A student team enters the FIRST Robotics Competition and needs a radio-driven robot. It builds two a year, one to compete and one to practise with, and both must be driving within weeks of the rules appearing. The robot collects balls and discs from the carpet, places them at several heights, and ends each match by climbing onto a step. It will be rammed, and it is repaired between matches by students with hand tools.

The rules allow only listed 12 V brushed motors, bought electronics and one 18 Ah battery (181 x 167 x 76 mm) behind a 120 A breaker. Air may be stored at 8.3 bar and used at 4.1 bar. Bumpers are 127 mm high, of 18 mm plywood and two 63.5 mm foam rolls. The choice of processes and suppliers is open.

| Need | Target or limit |
|---|---|
| Frame perimeter | at most 3,048 mm |
| Before the match | at most 1,219 mm high; nothing but bumpers outside the frame's outline |
| Mass without battery and bumpers | at most 56.7 kg |
| Disc: 483 mm across, 152 mm hole, 4.76 mm thick, 1.1 kg | placed with its centre at 483, 1,194 and 1,905 mm |
| Ball: 330 mm, 0.45 kg | into ports centred at 700 and 1,410 mm |
| Lowest to highest placing | within 1.5 s |
| Top speed | 4 m/s |
| Step to climb | 483 mm |
| Bumper cover | at least 152 mm each way from every corner |
| Battery change | no tools |
| Materials and bought parts | about $8,000 a robot |

The designer's answer:

**What the field demands**

The disc heights span 1,905 − 483 = 1,422 mm, yet the robot starts under 1,219 mm. Loads are small: I estimate 8.4 kg for stage, carriage, head and disc, or 82 N. The climb is the heavy case. At 60 kg with battery and bumpers, the robot weighs 590 N.

I choose a frame of 806 x 709 mm. Corner cover leaves an opening of at most 709 − 2 × 152 = 405 mm at each end. A ball passes it; a flat disc does not, and must travel above the bumpers. The foam stops 32 mm short of the bumpers' rounded ends. With these 400 mm apart it would cover only 123 mm from each corner, so they stand 340 mm apart, like the fences that guide the ball, and the foam covers 152.7 mm. A 330 mm ball has 5 mm to spare on each side.

**Reaching 1,905 mm from under 1,219 mm**

| Option | Result |
|---|---|
| Carriage on one fixed mast | 1,219 − 81 for the chassis − 250 between carriage rollers = 888 mm of travel: too short |
| Swinging arm | Needs a 711 mm radius, and stands that far out at middle height |
| Mast, one moving stage, carriage | 800 + 690 = 1,490 mm: chosen |

A stage facing one end would need a powered wrist, or both intakes at one opening. I stand the mast sideways on the far rail instead. The head then lies along the robot, with a disc finger at one end and a ball claw at the other, and needs no turning joint. The price is an overhang: 6.4 kg × 9.81 × 0.298 m = 19 N m. At full rise the loaded front rollers are still 170 mm apart, so the couple is 110 N, shared by two sides.

**One cord, then one back**

Cascade rigging would raise the stage from the first millimetre. With continuous rigging the carriage rises first, so a disc's centre reaches 1,110 mm before the stage moves. A second cord pulls down, kept taut by a spring.

Two 775 motors with 16:1 boxes turn a 31.75 mm drum. They pull 330 N at 40 A each, against 82 N. One would lift the load, but there is no brake yet; two share the holding current, about 10 A each. Once a brake holds the drum, the second stays as a reserve. Free cord speed is 2.14 m/s, or 0.7 s for the whole travel.

**Holding a disc by its hole**

The finger enters the hole and turns up against a rubber backstop. The 4.6 mm gap squeezes a 4.76 mm disc. A 19 mm cylinder at 4.1 bar pushes the slide with about 116 N over 178 mm, which brings the disc's inner face 26 mm past the bumper. Fully drawn in, a disc would meet the folded climbing arm, so a closed-centre valve and a reed switch stop the slide at 90 mm for carrying.

Four 0.57 litre tanks give 2.28 × (8.3 − 4.1) = 9.6 litres of free air. One stroke of the slide out and back takes about 0.5 litre.

**Two things to pick off the carpet**

Balls roll in between fences 340 mm apart, under a driven roller on two arms. Two cylinders give at least 14 N m; the 3.5 kg intake needs 12 N m even if all its mass hung level at the arm's 355 mm end.

Discs need a thin edge beneath them. A 1.9 mm stainless blade, ground to a bevel, slides under while the roller draws the disc into a printed seat. Bare, that edge can cut hands, so off the field a red printed cap, 147 mm long, stays pushed over it. Its 1.8 mm slot, 30 mm deep, grips the blade behind the 8 mm bevel, and its 1.5 mm walls pass the 2.5 mm gap under the roller. It comes off for each match, so the robot is drawn without it. At the floor, the disc (1.1 kg at 0.45 m) and the pick-up (2.5 kg at about 0.2 m) need 9.8 N m. The 100:1 gear motor gives 12.5 N m at 30 A.

**Driving and turning**

Six 101.6 mm wheels, the centre pair 3.2 mm lower, let the robot turn on a short wheelbase. Axles stand 50 chain pitches apart, 317.5 mm, so the chains need no tensioners. Two motors a side through 6.75:1 give 4.6 m/s free. Stall push is 2 × 18 / 0.0508 = 709 N, above the robot's weight, so at a grip of about 1 the wheels slip before the motors stall.

**Lifting 60 kg level**

Separate air cylinders would not keep three supports level. I use two rear legs and a front carriage on a post, all driven by chain from one cross shaft. Its 100:1 gear motor gives 1,040 N at 40 A, against 590 N. At 100 A the 12.7 mm hex shaft carries 42 N m, about 110 MPa. The ANSI 25 chain that turns it then pulls 2,600 N and may break at 3,500 N. The pick-up's swing chain has the same gear motor and sprockets, so both chains must be stronger or their currents capped lower.

The front carriage folds out an arm with a driven wheel that rests on the step. If the mass centre lies midway, that wheel takes 590 × 119 / 662 = 106 N. It stands 366 mm ahead of the post, so the post bends with 39 N m: about 26 MPa at the foot gusset's upper rivet holes, in 25.4 mm tube of 3.2 mm wall. The wheel rolls the robot on until the legs reach the edge. The front and centre drive wheels are then over the step.

**Making two, not two thousand**

No mould or die pays at this volume and price. Most structure is stock tube with 4.1 mm rivet holes, on a 12.7 mm pitch where a pattern is drilled, and flat laser-cut plate. One small motor type serves eight places, with bought gearbox stages where needed.

| Pieces | Material | Process and what it asks |
|---|---|---|
| Chassis, mast, head tubes | 6061-T6, 3.2 and 1.6 mm walls | Sawn, drilled, welded, then powder coated |
| Stage | 6061-T6 | Riveted, since its top closes only after the carriage is inside |
| Plates, gussets | 6061-T6, 1.5 to 6.4 mm | Laser cut, so kept flat |
| Folded brackets | 5052-H32 | Laser cut and bent |
| Hex shafts | 7075-T6 | Sawn, tapped at both ends, anodised |
| Spools, shaft spacers | Acetal | Turned or parted |
| Disc seat, blade's cap, tube plugs, climber's collar; controller cradles | PETG; ASA | Printed |
| Disc blade | Stainless 304 | Laser cut, edge ground |
| Bumpers | Plywood, foam, cloth | Routed; cloth cut flat and wrapped |

Motors, gears, chains, belts, wheels (except the legs' acetal ones), bearings, air parts and electronics are bought.

**Leads that move**

A cable chain carries power, signal and air to the carriage. A rolling loop feeds the disc slide, and a second sleeved bundle follows the climber. Keyed plugs part the leads of the claw, ball intake, pick-up roller and climbing arm.

**Build and service order**

Weld and coat the frame; rivet the belly pan; mount the electronics. Fit the disc pick-up and gearboxes. Build the stage round its carriage and lower it into the mast. Add ball intake, legs, winch, climber, slide, claw and tanks, then wheels, battery and bumpers. Cords, leads and hoses follow, and the axes are homed.

**Check against the brief**

| Target | Verdict |
|---|---|
| Perimeter | Met: 3,030 mm; 2 × (795 + 727) = 3,044 mm with the far side moved out |
| Start height | To be tested: 1,190 mm with the head partly lowered, but nothing locks it there |
| Inside the outline | Missed: parts behind the mast stand outside the far side, above the bumper; the winch plates reach furthest, 16.5 mm. The far leg bars the mast's way in, so the frame must grow 18 mm on that side and be 11 mm shorter. The finger must start shut: open, it stands 10 mm past the front end |
| Mass | To be tested: 60.2 − 5.9 − 4.7 = about 50 kg, estimated |
| Disc heights | To be tested: centre travels from 420 to 1,910 mm, but with the slide out, rocking onto the front wheels takes the 5 mm to spare at the top, so the stage must rise further |
| Ball heights | Heights met: 215 to 1,705 mm. The held ball ends 41 mm behind the bumper's face, so the roller's throw into a port is to be tested |
| Lift time | To be tested: 0.7 s at free speed |
| Speed | To be tested: 4.6 m/s free |
| Step | To be tested: the front wheels arrive about 5 mm above it; the mass centre must be shown ahead of the centre wheels, or the robot tips back as its legs rise |
| Bumper cover | Met: foam covers 354.5 − 201.8 = 152.7 mm from each end corner, so its rolls must not be cut short; boards cover 184 mm |
| Battery change | To be tested: buckle and plug need no tools, but with the power off the head sinks over the battery, which must still come out past it |
| Cost | Not costed, so the parts list must be priced; stock tube, flat plates and a shared motor type serve it |
| Power, air and bumper rules | Met: brushed 12 V motors, 18 Ah, 120 A; 8.3 and 4.1 bar; 127 mm high, 18 mm plywood, two 63.5 mm rolls |
| Ramming | Not shown: 60 kg at 4.6 m/s brings 635 J, and what frame and raised mast bear must be worked out |
| Repair | Open: screws and rivets yield to hand tools, welded tubes do not, so bolt-on splints must be designed |
| Driving within weeks | Not shown: needs a schedule with suppliers' lead times |

Other trade-offs remain. With the motors off, the lift sinks, so it must be lowered before power is cut. But the stop button may cut it at any height, or with the robot up on its legs. Drum and cross shaft each need a spring-applied brake, released by air through added valves; the drum's, which must keep inside the outline, also holds the head for start and battery change. The controllers on the claw, intake and climbing-wheel motors cannot limit current, so software caps their duty. A press fit alone would keep the mast's cord pulley on its 19 mm bearing, and if it slipped off, the head could fall. So a 25 mm washer, shimmed 1 mm clear of the pulley, retains it. The disc hand-over needs five axes in sequence, and the 621 mm intake shaft may whirl; both are to be tested, the shaft once its whirling speed is worked out against 1,780 rpm.

Not yet in the model below, and all holding up its release:

- both brakes
- the wider, shorter frame
- the safer chain drives of climber and pick-up swing
- the stage's longer rise
- the bolt-on splints for welded tubes

design.py (build123d, millimetres) builds the pieces and their assembly, and ends with product, the parts list, where each made piece names the folder of its shop programs. Its other words: bodies: what moves as one, the first standing still; joins: how the copies of a body hold; joints: a tree, each at 0 in the pose drawn; stops: copies that meet at the end of a range; loops: pins that close a linkage; couples: gears, screws, belts and cables; rolls: how it runs on the floor; springs: their two ends; cables: drawn only; order: each copy with the way it comes from, and how far; show: about six seconds of the product at work; along: threaded on before the wire is fixed; yearly: how many are made in a year; spec: the ratings, loads, sizes and flows of such a product; drives: what moves each axis; tools: tool points with their payload. Part 1 of 7:

FILE: design.py
"""Competition robot with a sideways elevator, a ball claw, a disc finger, two floor intakes and a climber."""

from collections import defaultdict
from contextlib import contextmanager
from functools import cache
from math import acos, atan2, ceil, cos, degrees, dist, pi, radians, sin, sqrt, tan

from build123d import *


# ---------------------------------------------------------------- stock and standard sizes
TUBE, WIDE, SLIM = 25.4, 50.8, 19.05         # 1, 2 and 3/4 inch tube
HALF = TUBE / 2
THICK, THIN = 3.2, 1.6                       # tube walls
PITCH = 12.7                                 # of the holes along a tube
SHIM, GUSSET, PLATE, STOUT, HEAVY = 1.52, 2.28, 3.04, 4.76, 6.35      # sheet
RIVET_HOLE = 4.1
CLEAR = {4: 4.5, 5: 5.5, 6: 6.6}
PIVOT_HOLE = 6.2                             # runs on an M6 bolt
SLEEVE_HOLE = 9.8                            # lets a bolt spacer or an M5 head through a tube's wall
HEX, HEX_BORE = 12.7, 12.75                  # half inch hex shaft
BEARING_D, BEARING_SEAT = 28.575, 28.56      # flanged FR8 bearing with a hex bore; its flange and the shaft's spacers also hold it
FLANGE, BEARING_BODY = 1.6, 6.35
ROLLER_D, ROLLER_W = 19, 6                   # bearing 626
BACK_ROLLER_D, BACK_ROLLER_W = 13, 5         # bearing 686
ROLLER_PLAY = 0.25                           # takes a tube's tolerance and its coat
MODULE, GEAR_W, GEAR_FACE = 1.27, 12.7, 9.5  # 20 DP gears
LINK, SPROCKET_TEETH, SPROCKET_W = 6.35, 16, 9.5        # ANSI 25 chain
SPROCKET_R = LINK / 2 / sin(pi / SPROCKET_TEETH)
TOOTH_TIP, TOOTH_W, CHAIN_W, CHAIN_HALF = SPROCKET_R + 1.6, 2.8, 7.8, 2.95
BELT_PITCH, BELT_W, PULLEY_W = 5, 9, 12      # HTD 5M belt
PILOT, BOLT_CIRCLE = 19.05, 50.8             # CIM motor face, shared by the planetary boxes
SMALL_PILOT, SMALL_CIRCLE = 17.5, 29         # RS-775 motor face
CAN_D, CAN_L = 42.5, 66                      # RS-775 motor
BOX_SIDE, BOX_L, OUTPUT_L = 44.5, 46, 34     # planetary gearbox of one stage
SLICE, STAGE_RATIO = 12.7, 10                # each further stage, and an encoder, is one slice more; the most that a stage gives
SHOULDER_D, SHOULDER, COLLAR_D = 17, 2.5, 17.462      # of the output shaft, from the box's face; the collar that stands on it passes a pilot's hole
WASHER_T, KEEPER_WASHER_T = 1.6, 1.5
SPACER_D, SPACER_BORE, ROD_D, HEX_END_D = 19.05, 15, 9.525, 12.6
PIPE_D, PIPE_L, HOSE_D = 10, 7, 6.35         # 1/8 NPT fittings and their hose
PORT_L, ELBOW_H, ELBOW_L = 4, 10, 13         # M5 ports of the cylinders, and their elbows

ALUMINIUM, BENDING, ACETAL = "aluminium 6061-T6", "aluminium 5052-H32", "acetal (POM)"
WHITE, TEAL, BLACK, BARE = "#f1efec paint", "#0b8f88 paint", "#1b1d1a paint", "aluminium"
BLACK_PLASTIC, GREY_RUBBER, DARK_STEEL = "#1b1d1a plastic", "#a9a69d rubber", "blackened steel"
X, Y, Z = Vector(1, 0, 0), Vector(0, 1, 0), Vector(0, 0, 1)
SIDES = (-1, 1)


def polar(centre, radius, angle):
    return centre[0] + radius * cos(radians(angle)), centre[1] + radius * sin(radians(angle))


def along(origin, angle, run, offset=0):
    """The point that lies run along a slanted line and offset to its left."""
    return polar(polar(origin, run, angle), offset, angle + 90)


def heading(a, b):
    return degrees(atan2(b[1] - a[1], b[0] - a[0]))


def row(first, angle, count, pitch=PITCH):
    return [polar(first, k * pitch, angle) for k in range(count)]


def across(centre, span, angle):
    return [polar(centre, span / 2, angle + turn) for turn in (0, 180)]


def corners_of(size, inset):
    """The corners of a rectangle about the origin, moved in by inset."""
    return oblong(inset - size[0] / 2, inset - size[1] / 2, size[0] / 2 - inset, size[1] / 2 - inset)


def oblong(u0, v0, u1, v1):
    return [(u0, v0), (u1, v0), (u1, v1), (u0, v1)]


def shifted(points, origin):
    return [(origin[0] + u, origin[1] + v) for u, v in points]


def centres(*teeth):
    return MODULE * sum(teeth) / 2


def meshed(spin, teeth, other, direction):
    """The turn of a gear of other teeth that meshes with this one, and lies in that direction from it."""
    return direction + 180 + 180 / other + (direction - spin) * teeth / other


# ---------------------------------------------------------------- chassis and drive
FRAME_X, FRAME_Y = 403, 354.5                # half the frame's length and width
END_IN = FRAME_X - TUBE
RAIL_Z, RAIL_IN = 30, 273
RAIL_TOP, RAIL_MID, RAIL_OUT = RAIL_Z + WIDE, RAIL_Z + TUBE, RAIL_IN + TUBE
WHEEL_D, WHEEL_W, WHEEL_IN, CENTRE_DROP = 101.6, 38, 305, 3.2
AXLE_X = 50 * LINK
AXLES = [(-AXLE_X, WHEEL_D / 2 + CENTRE_DROP), (0, WHEEL_D / 2), (AXLE_X, WHEEL_D / 2 + CENTRE_DROP)]
FIRST_GEAR, SECOND_PINION, AXLE_GEAR = 54, 40, 60
CLUSTER = polar(AXLES[0], centres(SECOND_PINION, AXLE_GEAR), 90)
DRIVE_MOTOR_ANGLES = (166, 50)
DRIVE_MOTORS = [polar(CLUSTER, centres(12, FIRST_GEAR), angle) for angle in DRIVE_MOTOR_ANGLES]
DRIVE_MOTOR_D, DRIVE_MOTOR_L = 63.5, 87
MOTOR_FACE = 212                             # y of the motor plates
GEARBOX_GAP = RAIL_IN - MOTOR_FACE - 2 * HEAVY
GEARBOX_POSTS = [(-358, 90), (-270, 96), (-331, 165)]
GEARBOX_BOLTS = across(AXLES[0], 84, 0)
ENCODER_SCREWS, ENCODER_T = across((0, 0), 39, 0), 13
CHAIN_OUT = RAIL_IN - HEAVY - FLANGE         # outer face of the outer sprockets
CLIMB_Y = 185                                # plane of the climber's post and legs
POST_X = -177
CROSS_TOP = RAIL_TOP + TUBE
LEG_X, LEG_STUB_X = 150, 188
CHANNEL_Y = CLIMB_Y - HALF                   # the ball rolls on the floor between the leg stubs
CHANNEL_TIE_X = LEG_STUB_X - SLIM / 2
PICKUP_STUB_Y, PICKUP_STUB_X = 38.1, -285

# ---------------------------------------------------------------- elevator
MAST_X, MAST_TOP = 130.2, 1140.8
MAST_IN, MAST_OUT = MAST_X - HALF, MAST_X + HALF
MAST_FRONT, MAST_MID, MAST_BACK = RAIL_IN, RAIL_IN + TUBE, RAIL_IN + WIDE
MAST_FIRST_HOLE = 1.5 * PITCH
BRACE_FOOT_X, BRACE_LEAN, BRACE_L = 229, 5, 566
OUTRIGGER_XS = (MAST_IN, BRACE_FOOT_X)       # between the wheels they back the bumpers, and carry the rear half of the mast
STAGE_X, STAGE_Z, STAGE_TOP = 95.25, 112, 1190
STAGE_IN, STAGE_OUT = STAGE_X - HALF, STAGE_X + HALF
STAGE_RISE, CARRIAGE_DROP = 800, 690
FRONT_ROLLER_Y = MAST_FRONT - ROLLER_D / 2 - ROLLER_PLAY
BACK_ROLLER_Y = MAST_BACK + BACK_ROLLER_D / 2 + ROLLER_PLAY
ROLLER_GAP, CARRIAGE_ROLLER_GAP = 3.8, 22    # spacers behind the rollers
EAR = 8                                      # plate round a roller's screw
STAGE_ROLLERS = [(FRONT_ROLLER_Y, 150), (BACK_ROLLER_Y, 166)]
STAGE_ROLLER_RIVETS = [(MAST_MID + side * PITCH, z) for side in SIDES for z in (165, 197, 229)]
MAST_ROLLERS = [(FRONT_ROLLER_Y, 1120), (BACK_ROLLER_Y, 1120)]
MAST_ROLLER_RIVETS = [(MAST_MID + side * PITCH, z) for side in SIDES for z in (1065, 1095, 1125)]
STAGE_SIDE_ROLLER = (MAST_IN - ROLLER_D / 2 - ROLLER_PLAY, 100)
MAST_SIDE_ROLLER = (STAGE_OUT + ROLLER_D / 2 + ROLLER_PLAY, 1153)
CAP_RIVETS = row((MAST_X, RAIL_TOP + MAST_FIRST_HOLE + 79 * PITCH), 90, 3)
TOP_RIVETS = row((STAGE_X - 4.5 * PITCH, STAGE_TOP - HALF), 0, 4) + row((STAGE_X, STAGE_TOP - HALF), -90, 4)
FOOT_RIVETS = row((STAGE_X, STAGE_Z + HALF), 90, 3)
FOOT_BAR_RIVETS = row((STAGE_X - 2 * PITCH, STAGE_Z + HALF), 180, 3)
BUFFER_X, BUFFER_D = 66, 20
BUFFERS = [(side * BUFFER_X, RAIL_IN + HALF) for side in SIDES]
STOP_H, STOP_THREAD, FOOT_STOP_X, TOP_STOP_X = 15, 10, 44, 20       # rubber at the other three ends of travel
CORD_D, CORD_Y = 3.2, MAST_MID + HALF        # the plane of the lifting strands, behind the carriage's ties
SHEAVE_D, SHEAVE_W, SHEAVE_SEAT, SHEAVE_GROOVE = 31, ROLLER_W, 18.98, (23, 1)      # an M7 seat, pressed on the turning outer ring of a 626
CORD_R, KEEPER_R = (SHEAVE_GROOVE[0] + CORD_D) / 2, SHEAVE_D / 2 + 0.7      # a keeper leaves the cord no way out of the groove
SHEAVE_LIFT, SHEAVE_WINDOW = KEEPER_R - HALF + THIN, (34, 9, 3.5)          # in the stage's bars the far wall is the keeper
FOOT_SHEAVE = (-18, STAGE_Z + HALF + SHEAVE_LIFT)
TOP_SHEAVE = (FOOT_SHEAVE[0] + 2 * CORD_R, STAGE_TOP - HALF - SHEAVE_LIFT)
BRIDGE, BRIDGE_T, BRIDGE_H = (348.5, 1074), 12.7, 38.1              # the bar behind the mast's top
BRIDGE_FRONT, BRIDGE_BOTTOM, BRIDGE_SCREWS = BRIDGE[0] - BRIDGE_T / 2, BRIDGE[1] - BRIDGE_H / 2, across(BRIDGE, 24, 90)
BRIDGE_STOP_X, STAGE_EAR_Z = STAGE_OUT + HEAVY / 2, BRIDGE_BOTTOM - STOP_H - STAGE_RISE - EAR
MAST_SHEAVE_X, MAST_SHEAVE, MAST_SHEAVE_GAP, MAST_SHEAVE_PLAY = FOOT_SHEAVE[0] - CORD_R, (CORD_Y + CORD_R, BRIDGE[1] - 5), 2, 1
SHEAVE_BLOCK_X, SHEAVE_BLOCK_FRONT, SHEAVE_BLOCK_THREAD = MAST_SHEAVE_X - ROLLER_W / 2 - MAST_SHEAVE_GAP - BRIDGE_T, 313, 14
SHEAVE_BLOCK_SCREWS = [(SHEAVE_BLOCK_X + BRIDGE_T / 2, BRIDGE[1] + z) for z in (-13, 5)]
KEEPER_D, KEEPER_L, KEEPER_SEAT = 4, 20, 3.97
KEEPER = polar(MAST_SHEAVE, KEEPER_R + KEEPER_D / 2, 90)
BRIDGE_RIVETS = [(MAST_MID + side * PITCH, z) for side in SIDES for z in (1092, 1118)]
DRUM, DRUM_D, DRUM_HALF, DRUM_PLUG_L = (351, 207), 31.75, 100, 16
KNOTS, KNOT_HOLE, DRUM_TURNS = [(-66, -1), (76, 1)], 4.5, (8, 9)    # where the lifting and the lowering cord enter the drum, and from which side
DRUM_RIVETS = row((MAST_MID + 16, 155), 90, 6, 19)                   # behind the braces, where a riveter reaches them
DRUM_PLATE_FRONT = [(MAST_FRONT + 8, z) for _, z in (DRUM_RIVETS[-1], DRUM_RIVETS[0])]
LIFT_RATIO, LIFT_GEAR = 16, 38
LIFT_MOTORS = row(polar(DRUM, 19 * LINK, 184.5), -90, 2, centres(LIFT_GEAR, LIFT_GEAR))
SWITCH_SIDE, SWITCH_L = 16, 22
HOME_SWITCH_X, HOME_SWITCH = -51, (248, 194)  # in front of its bracket, which the stage's rivets pass 11 away
HOME_RIVETS = shifted([(0, -5), (-5.5, 5), (5.5, 5)], (HOME_SWITCH_X + SWITCH_L / 2, RAIL_IN + HALF))
AIM_CAMERA, AIM_CAMERA_SIZE = (226, 828), (92, 57, 25)
DRIVER_CAMERA, DRIVER_CAMERA_SIZE = (248, 961), (40, 42, 22)
AIM_CAMERA_SCREWS, DRIVER_CAMERA_SCREWS = [(36, -20), (36, 20)], [(10, -14), (10, 14)]
CAMERA_RIVETS = [(MAST_MID + side * PITCH, z) for side in SIDES for z in (-14, 14)]
TRACK_Y, TRACK_W, TRACK_T, TRACK_TAB, TRACK_END_L = 210, 40, 20, 2.5, 28      # cable chain
TRACK_ENDS, TRACK_BEND_Z = [(TRACK_Y, 1063), (TRACK_Y, 1030)], 605
TRACK_RIVETS = [(MAST_MID + side * PITCH, z) for side in SIDES for z in (1045, 1065)]

# ---------------------------------------------------------------- carriage and head
HEAD_Z, HEAD_FRONT, HEAD_BACK = 1104, -337, 216
HEAD_TOP, HEAD_BOTTOM = HEAD_Z + TUBE, HEAD_Z - TUBE
BEAM_X, BEAM_Z, BEAM_END = 44.45, HEAD_BOTTOM + HALF, 270
CHEEK_X = BEAM_X + HALF
STRUT_FOOT, STRUT_ANGLE = (252, 925), 128
STRUT_L = (HEAD_BOTTOM - STRUT_FOOT[1]) / sin(radians(STRUT_ANGLE))
STRUT_RIVETS = [along(STRUT_FOOT, STRUT_ANGLE, k * PITCH) for k in (1, 2, 3)]
BEAM_RIVETS = row((BEAM_END - 9, BEAM_Z), 180, 3)
YOKE_RIVETS = [(side * x, v) for side in SIDES for x, v in ((BEAM_X, PITCH), (BEAM_X, 2 * PITCH), (BEAM_X, 3 * PITCH), (1.5 * PITCH, PITCH), (0.5 * PITCH, PITCH))]
CARRIAGE_Z, CARRIAGE_TOP = STAGE_Z + TUBE + CARRIAGE_DROP, STAGE_TOP - TUBE
CARRIAGE_FRONT_ROLLERS = [(FRONT_ROLLER_Y, z) for z in (865, 1115)]
CARRIAGE_BACK_ROLLERS = [(BACK_ROLLER_Y, z) for z in (960, 1115)]
CARRIAGE_TIE_D, CHEEK_GAP = 15.875, 6        # the outer ties meet the buffers, and the cheeks stay clear of the stage's bars
CARRIAGE_TIES = [(290, CARRIAGE_Z + STOP_H + CARRIAGE_TIE_D / 2), (295, CARRIAGE_TOP - STOP_H - CARRIAGE_TIE_D / 2), (283, 1020)]
SPRING_X, SPRING_L, SPRING_WIRE, SPRING_LEAN = 42, 58, 2.2, 5       # it keeps the lowering cord taut
BLOCK_Y, BLOCK_L, BLOCK_T, BLOCK_ZS = 290, 31, 17.462, (885, 1000)
BLOCK_SCREWS = oblong(11, -7.5, 24, 7.5)
BLOCK_ROLLER = STAGE_IN - ROLLER_D / 2 - ROLLER_PLAY - CHEEK_X - HEAVY
SLIDE_Z, SLIDE_FRONT, SLIDE_BACK, SLIDE_STROKE = 1169, -363, -80, 177.8
SLIDE_Y = TUBE + SHIM                        # inner faces of the slide's and the finger's plates
SLIDE_RIVETS = row((-94, SLIDE_Z), 180, 4, 62)
SLIDE_HOLES = row(SLIDE_RIVETS[-1], 0, 5, 12.4)[1:]
SPOOL_D = 12.7
SLIDE_SPOOLS = [(x, HEAD_Z + side * (TUBE + SPOOL_D / 2 + ROLLER_PLAY)) for side in SIDES for x in (-132, -88)]
PUSHER_PIVOT, PUSHER_EYE = (100, 1201), (-300, 1201)
SLIDE_CARRY, PISTON = 90, 60                 # a disc rides 25 in front of the folded climbing arm and 60 inside the bumper; the piston's place behind the pivot
REED_SIZE, BARREL_R = (26, 9, 6), 9.9        # reed switches on the far side of that cylinder
PUSHER_RIVETS = row((77, HEAD_TOP - 7), 0, 3, 24) + [(125, 1099)]
BACKSTOP_X, BACKSTOP_TOP, BACKSTOP_MITRE, PAD_T, DISC_SENSOR_Z = -320, 1272, 58, 3, 1250
PAD_RIVETS = across((0, 1226), PITCH, 0)
BACKSTOP_RIVETS = row((BACKSTOP_X, 1191), 90, 3, 14)
BACKSTOP_FOOT_RIVETS = [(-329, SLIDE_Z), (-305, SLIDE_Z)]
FINGER_PIVOT, FINGER_PIN, FINGER_CYLINDER = (-353, SLIDE_Z), (-333, 1147.5), (-156, 1143)
FINGER_TIP, FINGER_ROOT, FINGER_MITRE, FINGER_PAD_T = -408, -372, 20, 1.5
FINGER_GRIP, FINGER_SWING, FINGER_STROKE = 90, 94, 44.45             # upright, its pad is 4.6 from the backstop's and squeezes a disc 4.76 thick
FINGER_RIVETS = [(-397, 1164), (-383, 1164)]
BALL, BALL_R = (282, 905), 165
BALL_LIFT = 60                               # with the carriage so far up, the intake's roller bites balls of 318 to 343 until the claw's has them
CLAW_BACK = [(167, HEAD_TOP), (110, 980), (103, 893), (181, 759)]
CLAW_RIVETS = row((172, HEAD_Z - 18), 0, 4) + row((172, HEAD_Z + 18), 0, 4)
CLAW_POSTS, CLAW_TIP = [(151, 1011), (222, 1062), (109.5, 922), (125, 836)], (185, 764)
SOFT_WHEEL_D, SOFT_WHEEL_W = 41.3, 12.7
JACK, JACK_GEAR = (232, 1132), 52
CLAW_ROLLER = polar(JACK, 60, -71.5)
CLAW_MOTOR_ANGLE = 147
CLAW_MOTOR = polar(JACK, centres(12, JACK_GEAR), CLAW_MOTOR_ANGLE)
FLAP_FOOT, FLAP_ANGLE, FLAP_W, FLAP_END = (109, 940), 77, 45, -163
FLAP_BLOCK = (9.525, 36, 19.05)                 # thick, long, wide
FLAP_SCREWS = (10, 35)                       # along the flap, into the block's end
FLAP_FACE_SCREWS = (17, 28)

# ---------------------------------------------------------------- ball intake
INTAKE_PIVOT, INTAKE_ANGLE, INTAKE_L, INTAKE_SWING = (308, 108), 55.5, 355, 42
ARM_IN = RAIL_IN + WASHER_T + 0.1
ARM_OUT, ARM_MID = ARM_IN + TUBE, ARM_IN + HALF
INTAKE_ROLLER, INTAKE_MOTOR, INTAKE_PIN = (281, -36), (243, 45), (126, 27)      # along the arm and across it
INTAKE_PLATE_RIVETS = [(run, 0) for run in (228, 241, 254, 292, 305)]
HORN_RIVETS = row((55, 0), 0, 4)
CORNER_RIVETS = row((-HALF, 0), -90, 4) + row((-HALF - 2 * PITCH, 0), 180, 4)
INTAKE_CYLINDER, INTAKE_STROKE, CYLINDER_OFFSET = (183, 100), 63.5, ARM_MID - RAIL_IN - 4.75
INTAKE_BASE_SCREWS = [(x, RAIL_MID + side * PITCH) for x in (192, 280) for side in SIDES]      # a key reaches them from outside, beside the outrigger
INTAKE_RATIO, INTAKE_PULLEYS = 7, (20, 30)   # 1780 rpm at most, under the speed at which the shaft whirls
MECANUM_Y, MECANUM_W, OMNI_W, INTAKE_WHEEL_D = 175, 50, 38, 101.6
FENCE, FENCE_RIVETS = oblong(287, 55, 344, 200), [(298, 70), (315.5, 62), (333, 70)]

# ---------------------------------------------------------------- disc pick-up
PICKUP_PIVOT, PICKUP_Y, RIB = (-264, 53), 75, 5
FAR_ARM_Y, FAR_ARM_NOTCH = 106, (-322, 184)  # the far arm swings past the end of the swing motor
PICKUP_STOWED, PICKUP_DOWN, PICKUP_LOWEST = -32, 53.6, 55           # its blade lies on the floor, also when the chassis rocks back
PICKUP_JACK, PICKUP_TIE, PICKUP_CREST, PICKUP_HEEL, PICKUP_TOE = (-383, 202), (-341, 185), (-396, 247), (-330, 224), (-381, 145)
PICKUP_KNEE, PICKUP_CROOK, PICKUP_ELBOW = (-326, 204), (-310, 136), (-268, 150)     # of the arm that clears the front rail
PICKUP_ROLLER, PICKUP_MOTOR = polar(PICKUP_JACK, 80, 141), polar(PICKUP_JACK, 68.5, 24)
BLADE_ANGLE, NIP, PICKUP_BAR_HALF, PICKUP_WHEELS = 128, 2.5, 150, 11                # the roller bites a disc 4.76 thick while it still lies on the floor
BLADE_L, BLADE_HALF, BLADE_BEVEL, BLADE_LAND, BLADE_RIVETS = 103, 73.5, 12, 0.15, row((3, -60), 90, 6, 24)
BLADE_T = 1.9                                # steel: it presses a disc on the roller with 90 N, of which the disc's weight takes 50
DISC_R, SEAT_DEPTH, SEAT_SLOT, SEAT_LIP = 241.5, 62, 5.2, 10         # a disc of 483 with a hole of 152 goes so far past the nip, under the seat's lip
SEAT_HALF, SEAT_EAR, SEAT_LEAD_IN, SEAT_BOLT_Y = 52, 8, 10, 61
PICKUP_BAR = along(PICKUP_ROLLER, BLADE_ANGLE, -BLADE_L, (SOFT_WHEEL_D - SLIM) / 2 + NIP)
TRAY_L, FILM = 68, 1.5                       # polycarbonate sheet
PICKUP_DRIVE_ANGLE, PICKUP_RATIO = 100, 100
PICKUP_DRIVE = polar(PICKUP_PIVOT, 10 * LINK, PICKUP_DRIVE_ANGLE)
HUB_D, HUB_T, HUB_SCREWS = 38.1, 12.7, [polar((0, 0), 14, 45 + 90 * k) for k in range(4)]
HAND_OVER, FINGER_CATCH = -13, 65            # the top of a seated disc's hole stands 18 over the lowered slide and 7 before its backstop; the finger shuts so far on the leaning disc
LET_GO, LET_GO_LIFT = -16.5, 100             # the pick-up follows the rising carriage, until the disc is off the blade
PICKUP_BASE_RIVETS = [(x, RAIL_MID + side * PITCH) for x in (-335, -296) for side in SIDES]

# ---------------------------------------------------------------- climber
CLIMB_DROP, CLIMB_RATIO = 501, 100           # the front wheels arrive 5 above a step of 482.6
CLIMB_STOP = CLIMB_DROP + 5                  # a switch ends the stroke, and the sled's stops stand 5 further
GUIDE_Y = HALF + PLATE                       # inner faces of guide and carriage plates, from the tube's middle
SPOOL_OFFSET = HALF + SPOOL_D / 2 + ROLLER_PLAY
GUIDE_TOP, TUBE_PLUG_H = 228, 27
LEG_Z, LEG_TOP, LEG_CHAIN_X = 20, 795, 101
CLIMB_SHAFT = (LEG_CHAIN_X + SPROCKET_R, 105)
CLIMB_MOTOR = polar(CLIMB_SHAFT, 12 * LINK, 128)
LEG_SPOOLS = [(LEG_X + side * SPOOL_OFFSET, z) for z in (72, GUIDE_TOP) for side in SIDES]
BACKING_SPOOL = (LEG_CHAIN_X - CHAIN_HALF - SPOOL_D / 2 - ROLLER_PLAY, CLIMB_SHAFT[1])
GUIDE_POST_X, GUIDE_POST_TOP = LEG_STUB_X + HALF, 240               # it holds a leg's guide plates sideways
GUIDE_BOLTS = [(x, RAIL_MID + side * PITCH) for x in (GUIDE_POST_X, 245) for side in SIDES] + [(GUIDE_POST_X, z) for z in (115, GUIDE_TOP)]
LEG_TOP_BOLTS = [(LEG_X + side * 6, z) for side in SIDES for z in (752, 787)]
CHAIN_TOP, CHAIN_FOOT = (LEG_CHAIN_X, 787), (LEG_CHAIN_X, 52)
FOOT_WHEEL, FOOT_WHEEL_D, LEG_FOOT_BOLTS = (119, 26), 31.75, [(LEG_X, 28), (LEG_X, CHAIN_FOOT[1])]
POST_TOP = 823
POST_SHAFTS = row((-131, 135), 90, 2, 104 * LINK)
POST_PLATE = (-56, -24, 20, 24)              # round a sprocket's shaft
POST_BOLTS = [(POST_X - POST_SHAFTS[0][0] + u, v) for u, vs in ((-5, (-17, -6, 7, 18)), (5, (7, 18))) for v in vs]
POST_SWITCH, POST_SWITCH_PLATE = (-29, -13), (-56, -23, -18, 0)
SLED_TOP = POST_SHAFTS[1][1] + POST_PLATE[1]
SLED_Z = 649
SLED_STOP_TOP, SLED_STOP_T = SLED_Z - CLIMB_STOP, 9.525
POST_FOOT_BOLTS = oblong(POST_X - 5, 116, POST_X + 5, 129)
POST_FOOT_TOP = SLED_STOP_TOP - 6            # foot plates and gusset end under the sled's lower spools
FOOT_SWITCH, FOOT_BRACKET_X, FOOT_BRACKET_Z, FOOT_BRACKET_H, FOOT_BRACKET_REACH = (POST_X + 1, 149), POST_X - 17, 122, 36, 30
SLED_MAGNETS = [(POST_X + 8, SLED_TOP - 5), (FOOT_SWITCH[0], FOOT_SWITCH[1] + CLIMB_DROP + 7)]
SLED_TIES = [(POST_X - 20, z) for z in (690, 726)]
GUSSET_RIVETS = row((-CLIMB_Y, RAIL_TOP + HALF), 0, 3, 32) + [(side * 6 - CLIMB_Y, z) for z in (122.5, POST_FOOT_TOP - 2) for side in SIDES]
SLED_SPOOLS = [(POST_X + side * SPOOL_OFFSET, z) for z in (SLED_Z + 10, 745) for side in SIDES]
COLLAR_H, COLLAR_HALF = 14, 22.5
COLLAR_BOLTS = [(POST_X + side * 17.8, SLED_TOP - COLLAR_H / 2) for side in SIDES]
ANCHOR_Z, ANCHOR_H, ANCHOR_X = 708, 50, (-163.05, -144)
ANCHOR_BOLTS = [(-156.5, ANCHOR_Z + side * 18) for side in SIDES]
ANCHOR_SLOT = (ANCHOR_X[1] - POST_SHAFTS[0][0] + SPROCKET_R + CHAIN_HALF + 0.05, CHAIN_W + 0.1)     # deep, wide
COMB_X, COMB_SEATS, COMB_BACK = POST_SHAFTS[0][0] - SPROCKET_R, 7, -129     # the comb's pitch line is the chain's
COMB_BOLTS = across((-136.5, ANCHOR_Z), 26, 90)
BRACKET_X, BRACKET_H, BRACKET_FLANGE, BRACKET_SCREWS = -182, 60, 14, [(-175, z) for _, z in ANCHOR_BOLTS]
FOLD_PIVOT, FOLD_ANGLE, FOLD_SWING = (-285, 704), 183, 65
FOLD_TAIL, FOLD_L, SHIN_RUN, SHIN_L, CLIMB_WHEEL_DROP, CLIMB_WHEEL_D = 13, 257, 266, 163, 152, 72
# Points on the folding arm: along it from its pivot, and down from it.
LEVER_RIVETS = [(run, side * 6) for run in (68, 81) for side in SIDES]
LEVER_END, LEVER_GAP, LEVER_SPACER_L, STUD_L = 88, 9.525, 26, 36
LEVER_TIP, LOCK_PIN, LEVER_POST, LEVER_TOE, TOE_R = (-25, -123), (43, -30), (22, -53), (-50, 32), 15
KNEE_RIVETS = row((SHIN_RUN - 83, 0), 0, 6) + row((SHIN_RUN - 18, 25), 90, 4) + row((SHIN_RUN + 18, 27), 90, 4)
FOLD_STOP = along(FOLD_PIVOT, FOLD_ANGLE, *polar(LEVER_TOE, TOE_R + ROD_D / 2, 68))
HORN_TOP, SLED_HORN_RIVETS = (-241, 780), row((-248, 726), 0, 3)
LOCK_D, LOCK_L, LOCK_STROKE, LOCK_HOLE, LOCK_SCREWS = 38.1, 24, 9.5, 7, [polar((0, 0), 15.5, 50 + 90 * k) for k in range(4)]
CLIMB_WHEEL_RATIO = 70

# ---------------------------------------------------------------- air, electrics, bumper
TANK_D, TANK_PITCH, RACK_LEAN, RACK_X = 66, 76.5, 5.7, (-135, 147)
TANKS = row((-277, 214), 90 + RACK_LEAN, 4, TANK_PITCH)
RACK_ROD, RACK_ANGLE, RACK_ANGLE_HOLE, NIPPLE_D = polar(TANKS[-1], 53, 90 + RACK_LEAN), 31.75, 21, 22
RACK_FOOT_L, RACK_FOOT_HOLE = 79, 13         # a foot is bolted through rail and outrigger, near its heel
RACK_BOLTS = [(-RAIL_IN - run, RAIL_TOP + RACK_ANGLE_HOLE) for run in (HALF, RACK_FOOT_L - HALF)]
RACK_FOOT_BOLTS = [[(x + inward * RACK_FOOT_HOLE, y) for x, inward in zip(RACK_X, (1, -1))] for y, _ in RACK_BOLTS]
BATTERY, BATTERY_SIZE, BATTERY_ROOM = (-56.5, 70), (167, 181, 76), 2.5      # 12 V 18 Ah, lying flat, with room for the largest case
STRAP_W, STRAP_T = 25, 1.2
STRAP_SLOTS = [(BATTERY[0], BATTERY[1] + side * (BATTERY_SIZE[1] / 2 + 2)) for side in SIDES]
PLUG_AT, PLUG_SIZE, PLUG_NOSE, PLUG_HOLES = (POST_X, 140), (33, 35, 16), 15, across((0, 0), 19, 90)
PLUG_Z = CROSS_TOP + HEAVY                   # on a block, so that the battery's half passes 4 over the tallest case, 78.5
POST_REACH = [size / 2 + BATTERY_ROOM + ROD_D / 2 for size in BATTERY_SIZE[:2]]
BATTERY_POSTS = shifted([p for end in SIDES for side in SIDES for p in ((end * POST_REACH[0], side * 48), (side * 48, end * POST_REACH[1]))], BATTERY)
# Units on the belly pan: size, and the centres of their copies
CONTROLLER_SIZE, CONTROLLER_AT = (143, 146, 30), [(-68, -122)]
PANEL_SIZE, PANEL_AT = (120, 192, 36), [(101, 10)]
DRIVER_SIZE, DRIVER_AT = (70, 30, 24), row((-204, -160), 90, 9, 40)
AIR_MODULE_SIZE, AIR_MODULE_AT = (57, 69, 20), [(48, 205)]
SUPPLY_SIZE, SUPPLY_AT = (51, 56, 20), [(141, -122)]
RADIO_SIZE, RADIO_AT = (100, 68, 25), [(62, -122)]
NETWORK_SIZE, NETWORK_AT = (92, 54, 22), [(-90, -226)]
LAMP_SIZE, LENS_SIZE, LAMP_AT = (44, 34, 55), (24, 24, 72), [(-15, -222)]
COMPRESSOR_SIZE, COMPRESSOR_AT, OUTLET_ANGLE = (110, 50, 42), [(-90, 215)], -25      # its outlet points past the lift motors
# Their fixing holes, about their middles
LUG_T, LUG_INSET, NUT_POCKET, FOOT_H = 5, 6, 7, 6
CONTROLLER_SCREWS, DRIVER_BOLTS, COMPRESSOR_FEET = oblong(-52, -52, 52, 52), across((0, 0), WIDE, 0), oblong(-46, -19, 46, 19)
BREAKER_SIZE, BREAKER_AT, BREAKER_STUDS, BREAKER_BUTTON = (74, 48, 32), (-222, -252), across((0, 10), 36, 0), (0, -12)
BREAKER_RIVETS = row((POST_X, BREAKER_AT[1] - 30), 90, 3, 16)
TETHER_X, TETHER_Z, TETHER_SIZE, TETHER_FLANGE = -121, 122, (20, 16, 36), (34, 2.5)
VALVES, VALVE_SIZE, VALVE_SCREWS = (-38, 136), (85, 56, 46), across((0, 0), 64, 0)
VALVE_RIVETS = row((VALVES[0] - 24, RAIL_TOP + HALF), 0, 3, 24)
REGULATOR_RUN = 7 * PITCH                    # up the left brace
PAN_RIVETS = [(x, side * y) for side in SIDES for x, y in (*[(x, RAIL_IN + HALF) for x in (-250, -95, 95, 250)], *[(HALF - FRAME_X, y) for y in (60, 150, 240)],
                                                           (FRAME_X - HALF, 240), (215, CLIMB_Y), (355, CLIMB_Y), (-315, PICKUP_STUB_Y))]
CHANNEL_TIE_RIVETS = row((CHANNEL_TIE_X, -135), 90, 4, 90)
DIAMOND_PITCH, DIAMOND_RIB = 64, 10
BUMPER_Z, BUMPER_H, BOARD_T, NOODLE_D, CLOTH = RAIL_Z, 127, 18, 63.5, 0.8
BUMPER_TOP = BUMPER_Z + BUMPER_H
BOARD_X, BOARD_Y, BUMPER_GAP, BUMPER_CORNER = 405.5, 355.5, 170, 69      # the foam ends 32 short of the gap, and covers 152.7 from a corner
EDGE_W, EDGE_H, EDGE_T = 19.05, 25.4, 1.6
EDGE_SCREWS, EDGE_SCREW_DROP, EDGE_BOLTS = (-310, -185, 185, 310), EDGE_T + SLIM / 2, (-185, 124, 153)
SIDE_RAIL_HALF, SIDE_RAIL_Y, SIDE_RAIL_Z = 400, BOARD_Y - CLOTH - EDGE_T - 0.15 - SLIM / 2, BUMPER_TOP - EDGE_SCREW_DROP      # it backs the bumper's top edge
SIDE_POST_H, CORNER_POST_W = SIDE_RAIL_Z - SLIM / 2 - RAIL_TOP, 38.1
TETHER = (TETHER_X, (SLIM + TETHER_SIZE[1]) / 2 - SIDE_RAIL_Y)
TONGUE_L, TONGUE_H, TONGUE_W, TONGUE_TOP = WIDE, 38.1, 30, RAIL_TOP - THICK - 0.2           # it holds the bumper's lower edge in an outrigger
TONGUE_SCREWS, TONGUE_BOLT_Y = oblong(-8, 47, 8, 61), 313
STRIP_SCREW_YS = (217, 250, 283, 340)
CORNER_SIDE, CORNER_H, CORNER_HOLE, CORNER_SCREW_ZS = 44.45, 24, 37, (6, 18)
CORNER_INSET = CORNER_HOLE - THICK - BOARD_T  # of a corner screw from the end of its board
KNOB, KNOB_L = (388, SIDE_RAIL_Y), 30
TURN_IN, LOW_TURN_IN = 28, 50                # the cloth behind the boards
STAPLE_XS, STAPLE_YS = [side * x for side in SIDES for x in (40, 170, 285, 350)], (229, 262, 295, 328)
CORNER_DARTS, NOSE_DARTS, DART_GAP, STUB_HEM_END = 4, 3, 0.5, 352

# ---------------------------------------------------------------- features that the pieces share
pieces, makers, widths = {}, {}, {}


def listed(entry):
    """Enters a piece in the parts list. A function that takes sizes gives one piece for each size, named after it."""
    def enter(function):
        function = cache(function)

        def name(*sizes):
            fields = entry(*sizes) if callable(entry) else dict(entry)
            title = fields.pop("name")
            widths[title] = fields.pop("width", 0)
            pieces[title], makers[title] = fields, (function, sizes)
            return title
        function.name = name
        return function
    return enter


def made(name, finish, material=ALUMINIUM, **more):
    return dict(name=name, folder=name.lower().replace(" ", "_").replace(".", "_"), material=material, finish=finish, **more)


def bought(name, order, finish, material=None, grams=None, **more):
    return dict(name=name, bought=order, finish=finish, **{key: value for key, value in dict(material=material, grams=grams).items() if value}, **more)


def tapped(d, points, mouth, floor):
    """The tapped holes of a bought unit, along its z."""
    return [{"male": False, "d": d, "pitch": {4: 0.7, 5: 0.8, 6: 1}[d], "from": [*p, mouth], "to": [*p, floor]} for p in points]


def pipe_thread(male, mouth, floor):
    return {"male": male, "d": PIPE_D, "pitch": 0.94, "from": list(mouth), "to": list(floor)}


def wrapped(*circles):
    """The face inside a band that runs anticlockwise round the circles (centre, radius). A negative radius is an inside corner, 0 a sharp one."""
    ways = [heading(a, b) - degrees(acos((ra - rb) / dist(a, b))) for (a, ra), (b, rb) in zip(circles, circles[1:] + circles[:1])]
    edges = []
    for k, (centre, radius) in enumerate(circles):
        come, go = ways[k - 1], ways[k]
        sweep = (go - come) % 360 if radius > 0 else -((come - go) % 360)
        if radius and 0.01 < abs(sweep) < 359.99:
            edges.append(Edge.make_three_point_arc(*(polar(centre, radius, come + sweep * part) for part in (0, 0.5, 1))))
        edges.append(Edge.make_line(polar(centre, radius, go), polar(*circles[(k + 1) % len(circles)], go)))
    return Face(Wire(edges))


def rounded(corners, radius, inset=0):
    """A polygon with round corners, its sides moved in by inset: an outline, or a window between ribs."""
    if sum(a[0] * b[1] - a[1] * b[0] for a, b in zip(corners, corners[1:] + corners[:1])) < 0:
        corners = corners[::-1]
    circles = []
    for before, corner, after in zip(corners[-1:] + corners, corners, corners[1:] + corners[:1]):
        bend = (heading(corner, after) - heading(before, corner) + 180) % 360 - 180
        r = radius if bend > 0 else -radius
        circles.append((polar(corner, (inset + r) / cos(radians(bend / 2)), heading(before, corner) + 90 + bend / 2), r))
    return wrapped(*circles)


def plate(outline, thickness, holes=(), windows=()):
    """A flat piece on XY. holes: (diameter, centres)."""
    with BuildPart() as part:
        with BuildSketch():
            add(outline)
            if windows:
                add(windows, mode=Mode.SUBTRACT)
            for diameter, points in holes:
                with Locations(*points):
                    Circle(diameter / 2, mode=Mode.SUBTRACT)
        extrude(amount=thickness)
    return part.part


def matched(maker, length, width, height, wall):
    """The holes that rivets and bolts need in the walls of a tube, as (wall, along, across, diameter)."""
    holes = set()
    for place in places[maker.name()]:
        back = place.inverse()
        for fastener, reach, diameter in fasteners:
            head = (back * fastener).position
            way = (back * fastener * Pos(0, 0, -1)).position - head if max(abs(head.Y), abs(head.Z)) < reach + WIDE else X
            for letter, start, step, offset, half, other in (("y", head.Y, way.Y, head.Z, width / 2, height / 2), ("z", head.Z, way.Z, head.Y, height / 2, width / 2)):
                if abs(step) > 0.999 and 0 < head.X < length and abs(offset) < other:
                    holes |= {("-+"[s > 0] + letter, round(head.X, 3), round(offset, 3), diameter) for s in SIDES if 0 < (s * (half - wall / 2) - start) * step < reach}
    return sorted(holes)


def perforated(walls, first, last, offsets=(0,)):
    return [(wall, first + k * PITCH, offset, RIVET_HOLE) for wall in walls for offset in offsets for k in range(int((last - first) / PITCH + 1.001))]


def tube(maker, length, width=TUBE, height=TUBE, wall=THIN, holes=(), pattern=(), mitres=(0, 0)):
    """Box tube along X from 0, drilled for what is fastened to it. The hole pattern leaves room for the other holes; the mitres lean about Y."""
    holes = list(holes)
    for hole in matched(maker, length, width, height, wall) + list(pattern):
        if all(other[0] != hole[0] or dist(other[1:3], hole[1:3]) > (other[3] + hole[3]) / 2 + 1.5 for other in holes):
            holes.append(hole)
    with BuildPart() as part:
        with BuildSketch(Plane.YZ.offset(-height)):
            Rectangle(width, height)
            Rectangle(width - 2 * wall, height - 2 * wall, mode=Mode.SUBTRACT)
        extrude(amount=length + 2 * height)
        for end, mitre, keep in zip((0, length), mitres, (Keep.TOP, Keep.BOTTOM)):
            split(bisect_by=Plane((end, 0, 0), z_dir=(cos(radians(mitre)), 0, -sin(radians(mitre)))), keep=keep)
        for name, plane in (("+y", Plane.XZ.offset(-width / 2)), ("-y", Plane.XZ.offset(width / 2 - wall)), ("+z", Plane.XY.offset(height / 2 - wall)), ("-z", Plane.XY.offset(-height / 2))):
            if here := [hole for hole in holes if hole[0] == name]:
                with BuildSketch(plane):
                    for diameter in {hole[3] for hole in here}:
                        with Locations(*[hole[1:3] for hole in here if hole[3] == diameter]):
                            Circle(diameter / 2)
                extrude(amount=wall, mode=Mode.SUBTRACT)
    return part.part


def turned(*profile, hex_bore=False, holes=()):
    """A round piece about Z from its half section (radius, z). holes: (diameter, centres, from, to) along Z."""
    with BuildPart() as part:
        with BuildSketch(Plane.XZ):
            with BuildLine():
                Polyline(*profile, close=True)
            make_face()
        revolve(axis=Axis.Z)
        if hex_bore:
            extrude(hexagon(HEX_BORE), amount=200, both=True, mode=Mode.SUBTRACT)
        for diameter, points, start, end in holes:
            extrude(discs(diameter, points, start), amount=end - start, mode=Mode.SUBTRACT)
    return part.part


def hexagon(flats, z=0):
    with BuildSketch(Plane.XY.offset(z)) as sketch:
        RegularPolygon(flats / 2, 6, major_radius=False)
    return sketch.sketch


def discs(diameter, points=((0, 0),), z=0):
    with BuildSketch(Plane.XY.offset(z)) as sketch:
        with Locations(*points):
            Circle(diameter / 2)
    return sketch.sketch


def ring(outside, bore, length):
    return turned((bore / 2, 0), (outside / 2, 0), (outside / 2, length), (bore / 2, length))


def spool(flange, waist, rim, length, bore=PIVOT_HOLE):
    end = [(bore / 2, 0), (flange / 2, 0), (flange / 2, rim), (waist / 2, rim)]
    return turned(*end, *[(r, length - z) for r, z in reversed(end)])


def tapped_hole(d, mouth, way, depth):
    """A blind tapped hole along Z: thread, tap drill and drill point."""
    core = {4: 3.3, 5: 4.2, 6: 5}[d] / 2
    return turned(*[(r, mouth + way * z) for r, z in ((0, 0), (d / 2, 0), (d / 2, depth), (core, depth), (core, depth + 4), (0, depth + 4 + core * tan(radians(31))))])


def bent(path, width, thickness, radius, holes=()):
    """Strip folded along a path in XY (its middle line), from z = 0 to width. holes: (diameter, point, direction)."""
    with BuildPart() as part:
        with BuildSketch():
            with BuildLine():
                FilletPolyline(*path, radius=radius + thickness / 2)
            trace(line_width=thickness)
        extrude(amount=width, dir=Z)
        for diameter, point, direction in holes:
            with Locations(Plane(point, z_dir=direction)):
                Cylinder(diameter / 2, 3 * thickness, mode=Mode.SUBTRACT)
    return part.part


# ---------------------------------------------------------------- standard parts
@listed(lambda grip: bought(f"Rivet 4x{grip:g}", f"blind rivet ISO 15977 4 mm, as set on a grip of {grip:g}", BARE, BENDING, set=True))
def make_rivet(grip):
    return turned((0, -grip - 3), (1.8, -grip - 3), (2.7, -grip), (2, -grip), (2, 0), (4, 0), (2.4, 1.2), (0, 1.2))


@listed(lambda d, length: bought(f"Cap screw M{d}x{length}", f"ISO4762 M{d}x{length}", DARK_STEEL))
def make_cap_screw(d, length):
    head, key = {4: (7, 3), 5: (8.5, 4), 6: (10, 5)}[d]
    with BuildPart() as part:
        add(turned((0, -length), (d / 2, -length), (d / 2, 0), (head / 2, 0), (head / 2, d), (0, d)))
        extrude(hexagon(key, d), amount=-d / 2, mode=Mode.SUBTRACT)
    return part.part


@listed(lambda d, length: bought(f"Button screw M{d}x{length}", f"ISO7380 M{d}x{length}", "zinc steel"))
def make_button_screw(d, length):
    head, key = {4: (7.6, 2.5), 5: (9.5, 3), 6: (10.5, 4)}[d]
    high = 0.55 * d
    with BuildPart() as part:
        add(turned((0, -length), (d / 2, -length), (d / 2, 0), (head / 2, 0), (head / 2, 0.15 * high), (0.45 * head, 0.4 * high), (0.24 * head, high), (0, high)))
        extrude(hexagon(key, high), amount=-0.6 * high, mode=Mode.SUBTRACT)
    return part.part


NUT_HEIGHT = {4: 5, 5: 6.2, 6: 7}


@listed(lambda d: bought(f"Lock nut M{d}", f"ISO10511 M{d}", "zinc steel"))
def make_lock_nut(d):
    flats, body = {4: (7, 3.2), 5: (8, 4.7), 6: (10, 5.2)}[d]
    with BuildPart() as part:
        extrude(hexagon(flats), amount=body)
        extrude(discs(0.85 * flats), amount=NUT_HEIGHT[d])
        Hole(d / 2)
    return part.part


@listed(bought("Thin nut M6", "ISO4035 M6", "zinc steel"))
def make_thin_nut():
    with BuildPart() as part:
        extrude(hexagon(10), amount=3.2)
        Hole(3)
    return part.part


@listed(bought("End washer", "large washer ISO 7093 M6", "zinc steel", "mild steel S235", width=WASHER_T))
def make_end_washer():
    return ring(18, 6.4, WASHER_T)


@listed(bought("Keeper washer", "mudguard washer 5.3 x 25 x 1.5", "zinc steel", "mild steel S235", width=KEEPER_WASHER_T))
def make_keeper_washer():
    return ring(25, 5.3, KEEPER_WASHER_T)


@listed(bought("Sheave washer", "mudguard washer 6.4 x 25 x 1.5", "zinc steel", "mild steel S235", width=KEEPER_WASHER_T))
def make_sheave_washer():
    return ring(25, 6.4, KEEPER_WASHER_T)


@listed(bought("Nylon washer", "NYLON M6", "white plastic", width=WASHER_T))
def make_nylon_washer():
    return ring(12, 6.4, WASHER_T)


HEX_BEARING = "flanged ball bearing FR8ZZ, 12.7 hex bore"


@listed(bought("Bearing outer ring", HEX_BEARING, "steel", "bearing steel 100Cr6", 16))
def make_bearing_outer_ring():
    return turned((10, -BEARING_BODY), (BEARING_D / 2, -BEARING_BODY), (BEARING_D / 2, 0), (15.55, 0), (15.55, FLANGE), (10, FLANGE))


@listed(bought("Bearing inner ring", HEX_BEARING, "steel", "bearing steel 100Cr6", 8))
def make_bearing_inner_ring():
    return turned((0, -BEARING_BODY), (9.97, -BEARING_BODY), (9.97, FLANGE), (0, FLANGE), hex_bore=True)


@listed(bought("Roller", "BEARING 626", "steel", width=ROLLER_W))
def make_roller():
    return ring(ROLLER_D, 6, ROLLER_W)


@listed(bought("Back roller", "BEARING 686", "steel", width=BACK_ROLLER_W))
def make_back_roller():
    return ring(BACK_ROLLER_D, 6, BACK_ROLLER_W)


@listed(bought("Sheave outer ring", "BEARING 626", "steel"))
def make_sheave_outer_ring():
    return ring(ROLLER_D, 10.26, ROLLER_W)


@listed(bought("Sheave inner ring", "BEARING 626", "steel", width=ROLLER_W))
def make_sheave_inner_ring():
    return ring(10.2, 6, ROLLER_W)


def involute(teeth):
    """Outline of a 20 degree spur gear with a tooth on X; each flank is the arc through three points of the involute."""
    pitch_r = MODULE * teeth / 2
    base, tip, root = pitch_r * cos(radians(20)), pitch_r + MODULE, pitch_r - 1.25 * MODULE
    roll = lambda r: tan(acos(base / r)) - acos(base / r)
    half = lambda r: degrees((pi * MODULE / 2 - 0.12) / (2 * pitch_r) + roll(pitch_r) - roll(r))
    low = max(base, root)
    edges = []
    for k in range(teeth):
        point = lambda r, side, turn=0: polar((0, 0), r, 360 * (k + turn) / teeth + side * half(max(r, base)))
        edges += [Edge.make_three_point_arc(*(point(r, side) for r in (low, pitch_r, tip))) for side in SIDES]
        edges += [Edge.make_line(point(tip, -1), point(tip, 1)), Edge.make_line(point(root, 1), point(root, -1, 1))]
        edges += [Edge.make_line(point(root, side), point(low, side)) for side in SIDES if low > root]
    return Face(Wire(edges))


@listed(lambda teeth: bought(f"Gear {teeth}T", f"spur gear 20 DP, {teeth} teeth, 12.7 hex bore", "#55584f paint", "aluminium 7075-T6", width=GEAR_W))
def make_gear(teeth):
    with BuildPart() as part:
        extrude(Pos(0, 0, (GEAR_W - GEAR_FACE) / 2) * involute(teeth), amount=GEAR_FACE, dir=Z)
        for z in (0, GEAR_W - 4.5):
            extrude(discs(MODULE * (teeth - 7), z=z), amount=4.5, mode=Mode.SUBTRACT)
        extrude(discs(19), amount=GEAR_W)
        extrude(hexagon(HEX_BORE), amount=GEAR_W, mode=Mode.SUBTRACT)
    return part.part


PINION_TEETH = 12


@listed(lambda bore: bought(f"Pinion {bore} bore", f"motor pinion 20 DP, {PINION_TEETH} teeth, {bore} bore", "steel", "alloy steel 42CrMo4"))
def make_pinion(bore):
    with BuildPart() as part:
        extrude(involute(PINION_TEETH), amount=GEAR_FACE, dir=Z)
        Hole(bore / 2 - 0.01)
    return part.part


def roller_seat():
    """The gap between two teeth for ANSI 25 chain, about a roller's middle; it opens toward X."""
    return wrapped(((0, 0), 1.75), ((3, -3.2), 0), ((3, 3.2), 0))

@listed(bought("Sprocket", f"sprocket for ANSI 25 chain, {SPROCKET_TEETH} teeth, 12.7 hex bore", "#55584f paint", "aluminium 7075-T6", width=SPROCKET_W))
def make_sprocket():
    with BuildPart() as part:
        with BuildSketch(Plane.XY.offset((SPROCKET_W - TOOTH_W) / 2)):
            Circle(TOOTH_TIP)
            with PolarLocations(SPROCKET_R, SPROCKET_TEETH):
                add(roller_seat(), mode=Mode.SUBTRACT)
        extrude(amount=TOOTH_W)
        extrude(discs(19), amount=SPROCKET_W)
        extrude(hexagon(HEX_BORE), amount=SPROCKET_W, mode=Mode.SUBTRACT)
    return part.part


def chain_order(span):
    links = ceil(2 * span / LINK - 0.05) + SPROCKET_TEETH
    return f"roller chain ANSI 25, pitch 6.35, endless, {links * LINK:.0f} mm long{', with a half link' * (links % 2)}"


@listed(lambda span: bought(f"Chain {span:g}", chain_order(span), "#35362e paint", "steel C45", round(0.14 * (2 * span + SPROCKET_TEETH * LINK))))
def make_chain(span):
    loop = lambda r: wrapped(((0, 0), r), ((span, 0), r))      # links drawn as one band
    with BuildPart() as part:
        extrude(loop(SPROCKET_R + CHAIN_HALF), amount=CHAIN_W / 2, both=True)
        extrude(loop(SPROCKET_R - CHAIN_HALF), amount=CHAIN_W / 2, both=True, mode=Mode.SUBTRACT)
        extrude(loop(TOOTH_TIP + 0.02), amount=TOOTH_W / 2 + 0.2, both=True, mode=Mode.SUBTRACT)
    return part.part


def pulley_r(teeth):
    return teeth * BELT_PITCH / 2 / pi - 0.57


@listed(lambda teeth, bore=0: bought(f"Pulley {teeth}T", f"timing pulley HTD 5M, {teeth} teeth, {f'{bore} bore' if bore else '12.7 hex bore'}", BLACK if teeth > 20 else BARE, ALUMINIUM, width=PULLEY_W))
def make_pulley(teeth, bore=0):
    r, rim = pulley_r(teeth), 1.3
    side = [(0, 0), (9.5, 0), (9.5, 0.5), (r + 2, 0.5), (r + 2, rim), (r, rim)]      # the hub stands proud, and bears on a bearing's inner ring only
    with BuildPart() as part:
        add(turned(*side, *[(u, PULLEY_W - z) for u, z in reversed(side)], hex_bore=not bore))
        extrude(discs(3, [polar((0, 0), r - 0.5, 360 * k / teeth) for k in range(teeth)], rim), amount=PULLEY_W - 2 * rim, mode=Mode.SUBTRACT)
        if bore:
            Hole(bore / 2 - 0.01)
    return part.part


def belt_length(first, second, span):
    return BELT_PITCH * round((2 * span + (first + second) * BELT_PITCH / 2 + (pulley_r(first) - pulley_r(second)) ** 2 / span) / BELT_PITCH)


@listed(lambda first, second, span: bought(f"Belt {first}T {second}T {span:g}", f"timing belt HTD 5M x 9, {belt_length(first, second, span)} long", "black rubber", "rubber CR"))
def make_belt(first, second, span):
    loop = lambda more: wrapped(((0, 0), pulley_r(first) + more), ((span, 0), pulley_r(second) + more))      # its teeth are left out
    with BuildPart() as part:
        extrude(loop(1.8), amount=BELT_W / 2, both=True)
        extrude(loop(0.01), amount=BELT_W / 2, both=True, mode=Mode.SUBTRACT)
    return part.part


def motor_can(z):
    """An RS-775 motor whose front face lies at z, with flux ring, cooling slots and terminals."""
    r = CAN_D / 2
    with BuildPart() as part:
        add(turned((0, z), (r, z), (r, z - 14), (r + 0.9, z - 14), (r + 0.9, z - 42), (r, z - 42), (r, z - CAN_L), (7, z - CAN_L), (7, z - CAN_L - 4), (0, z - CAN_L - 4)))
        with Locations((0, 0, z - 49)):
            with PolarLocations(r, 4, 45):
                Box(6, 12, 4, mode=Mode.SUBTRACT)
        with Locations(*[(*p, z - CAN_L - 3) for p in across((0, 0), 28, 90)]):
            Box(5, 1, 6)
    return part.part


SMALL_MOTOR = "DC motor 775pro, 12 V, 347 W, 18730 rpm, 0.71 N m at stall"
SMALL_HOLES, SMALL_SHAFT = across((0, 0), SMALL_CIRCLE, 0), 18


@listed(bought("Small motor", SMALL_MOTOR, "#4b4a3f paint", "steel DC01", 355, threads=tapped(4, SMALL_HOLES, 0, -7)))
def make_small_motor():
    with BuildPart() as part:
        add(motor_can(0))
        extrude(discs(SMALL_PILOT), amount=3)
        extrude(discs(4, SMALL_HOLES), amount=-7, mode=Mode.SUBTRACT)
        extrude(discs(5.06, z=3), amount=-23, mode=Mode.SUBTRACT)
    return part.part


@listed(bought("Small motor shaft", SMALL_MOTOR, "steel", "steel C45"))
def make_small_motor_shaft():
    return turned((0, -20), (2.5, -20), (2.5, SMALL_SHAFT), (0, SMALL_SHAFT))


BOX_HOLES = across((0, 0), BOLT_CIRCLE, 45)


def has_encoder(ratio):
    return ratio in (LIFT_RATIO, CLIMB_RATIO, PICKUP_RATIO)


def slices(ratio):
    return (ratio > STAGE_RATIO) + has_encoder(ratio)


def box_length(ratio):
    return BOX_L + SLICE * slices(ratio)


def gearmotor(ratio):
    stages = "two-stage" if ratio > STAGE_RATIO else "one-stage"
    return f"gear motor: 775pro 12 V 347 W with {stages} planetary gearbox {ratio}:1{' and magnetic encoder' * has_encoder(ratio)}, 12.7 hex output"


@listed(lambda ratio: bought(f"Gearmotor {ratio} to 1", gearmotor(ratio), "#2e2f28 paint", ALUMINIUM, 600 + 50 * slices(ratio), threads=tapped(5, BOX_HOLES, 0, -12)))
def make_gearmotor(ratio):
    length, seam, square = box_length(ratio), 0.6, corners_of((BOX_SIDE, BOX_SIDE), 0)
    with BuildPart() as part:
        extrude(rounded(square, 3), amount=-length)
        for k in range(slices(ratio) + 2):
            with BuildSketch(Plane.XY.offset((k + 1) * SLICE - length)):
                add(rounded(square, 3))
                add(rounded(square, 3 - seam, seam), mode=Mode.SUBTRACT)
            extrude(amount=seam, mode=Mode.SUBTRACT)
        add(motor_can(-length))
        extrude(discs(PILOT), amount=1.5)
        extrude(discs(5, BOX_HOLES), amount=-12, mode=Mode.SUBTRACT)
        extrude(discs(12.06, z=1.5), amount=-26.5, mode=Mode.SUBTRACT)
    return part.part


@listed(lambda ratio, length: bought(f"Gearmotor {ratio} to 1 output {length:g}", gearmotor(ratio), "steel", "alloy steel 42CrMo4", threads=tapped(6, [(0, 0)], length, length - 14)))
def make_gearmotor_output(ratio, length):
    with BuildPart() as part:
        extrude(discs(12, z=-25), amount=25 + SHOULDER)
        extrude(discs(SHOULDER_D, z=SHOULDER), amount=-0.9)
        extrude(hexagon(HEX, SHOULDER), amount=length - SHOULDER)
        extrude(discs(6, z=length), amount=-14, mode=Mode.SUBTRACT)
    return part.part


# Round-body air cylinders with a pivot tang and a rod eye. A barrel's origin is its pivot, a rod's the middle of its eye; both lie along X.
TANG_W = 9.5


def air_cylinder(bore, stroke):
    return f"double-acting air cylinder, {bore} bore, {stroke:g} stroke, with rod eye{' and magnetic piston' * (stroke == SLIDE_STROKE)}"


def air_ports(bore, nose):
    """The back and front port of a 19 bore barrel, each with its x toward the pivot; the small barrel has push fittings in its caps."""
    return [Plane((x, bore / 2 + 0.8, 0), -X, Y) for x in (17, nose - 17) if bore > 14]


def port_threads(ports):
    return [{"male": False, "d": 5, "pitch": 0.8, "from": list(port.origin), "to": list(port.origin - (PORT_L + 1) * port.z_dir)} for port in ports]


@listed(lambda bore, stroke, shut, nose: bought(f"Cylinder {bore}x{stroke:g}", air_cylinder(bore, stroke), "stainless steel", "stainless steel 304", round(bore * (3 + stroke / 40)), threads=port_threads(air_ports(bore, nose))))
def make_cylinder(bore, stroke, shut, nose):
    r = bore / 2 + 0.8
    with BuildPart() as part:
        add(turned((0, 10), (r, 10), (r, 24), (r - 0.4, 25), (r - 0.4, nose - 25), (r, nose - 24), (r, nose - 10), (0.65 * r, nose - 10), (0.65 * r, nose), (3.03, nose), (3.03, 16), (0, 16)), rotation=(0, 90, 0))
        extrude(wrapped(((0, 0), 6), ((11, -6), 0), ((11, 6), 0)), amount=TANG_W / 2, both=True)
        Hole(PIVOT_HOLE / 2 - 0.05)
        for port in air_ports(bore, nose):
            extrude(port * discs(5), amount=-PORT_L - 1, mode=Mode.SUBTRACT)
    return part.part


@listed(bought("Elbow", "swivel elbow push fitting, M5 for 4 mm hose", BLACK_PLASTIC, "PBT-GF30", 4, threads=[{"male": True, "d": 5, "pitch": 0.8, "from": [0, 0, 0], "to": [0, 0, -PORT_L]}]))
def make_elbow():
    with BuildPart() as part:
        add(turned((0, -PORT_L), (2.5, -PORT_L), (2.5, 0), (4, 0), (4, 4), (4.8, 4), (4.8, 14), (3.5, 15.5), (0, 15.5)))
        extrude(Plane((0, 0, ELBOW_H), z_dir=X) * discs(8), amount=ELBOW_L)
    return part.part


@listed(lambda bore, stroke, shut, nose: bought(f"Piston rod {bore}x{stroke:g}", air_cylinder(bore, stroke), "chrome", "stainless steel 304", round(25 + stroke / 4)))
def make_piston_rod(bore, stroke, shut, nose):
    with BuildPart() as part:
        add(turned((0, -8), (4.7, -8), (4.7, -28), (3, -28), (3, 16 - shut), (0, 16 - shut)), rotation=(0, 90, 0))
        extrude(wrapped(((0, 0), 6), ((-9, 5), 0), ((-9, -5), 0)), amount=TANG_W / 2, both=True)
        Hole(PIVOT_HOLE / 2 - 0.05)
    return part.part


# ---------------------------------------------------------------- turned pieces that come in several lengths
END_THREAD = 13
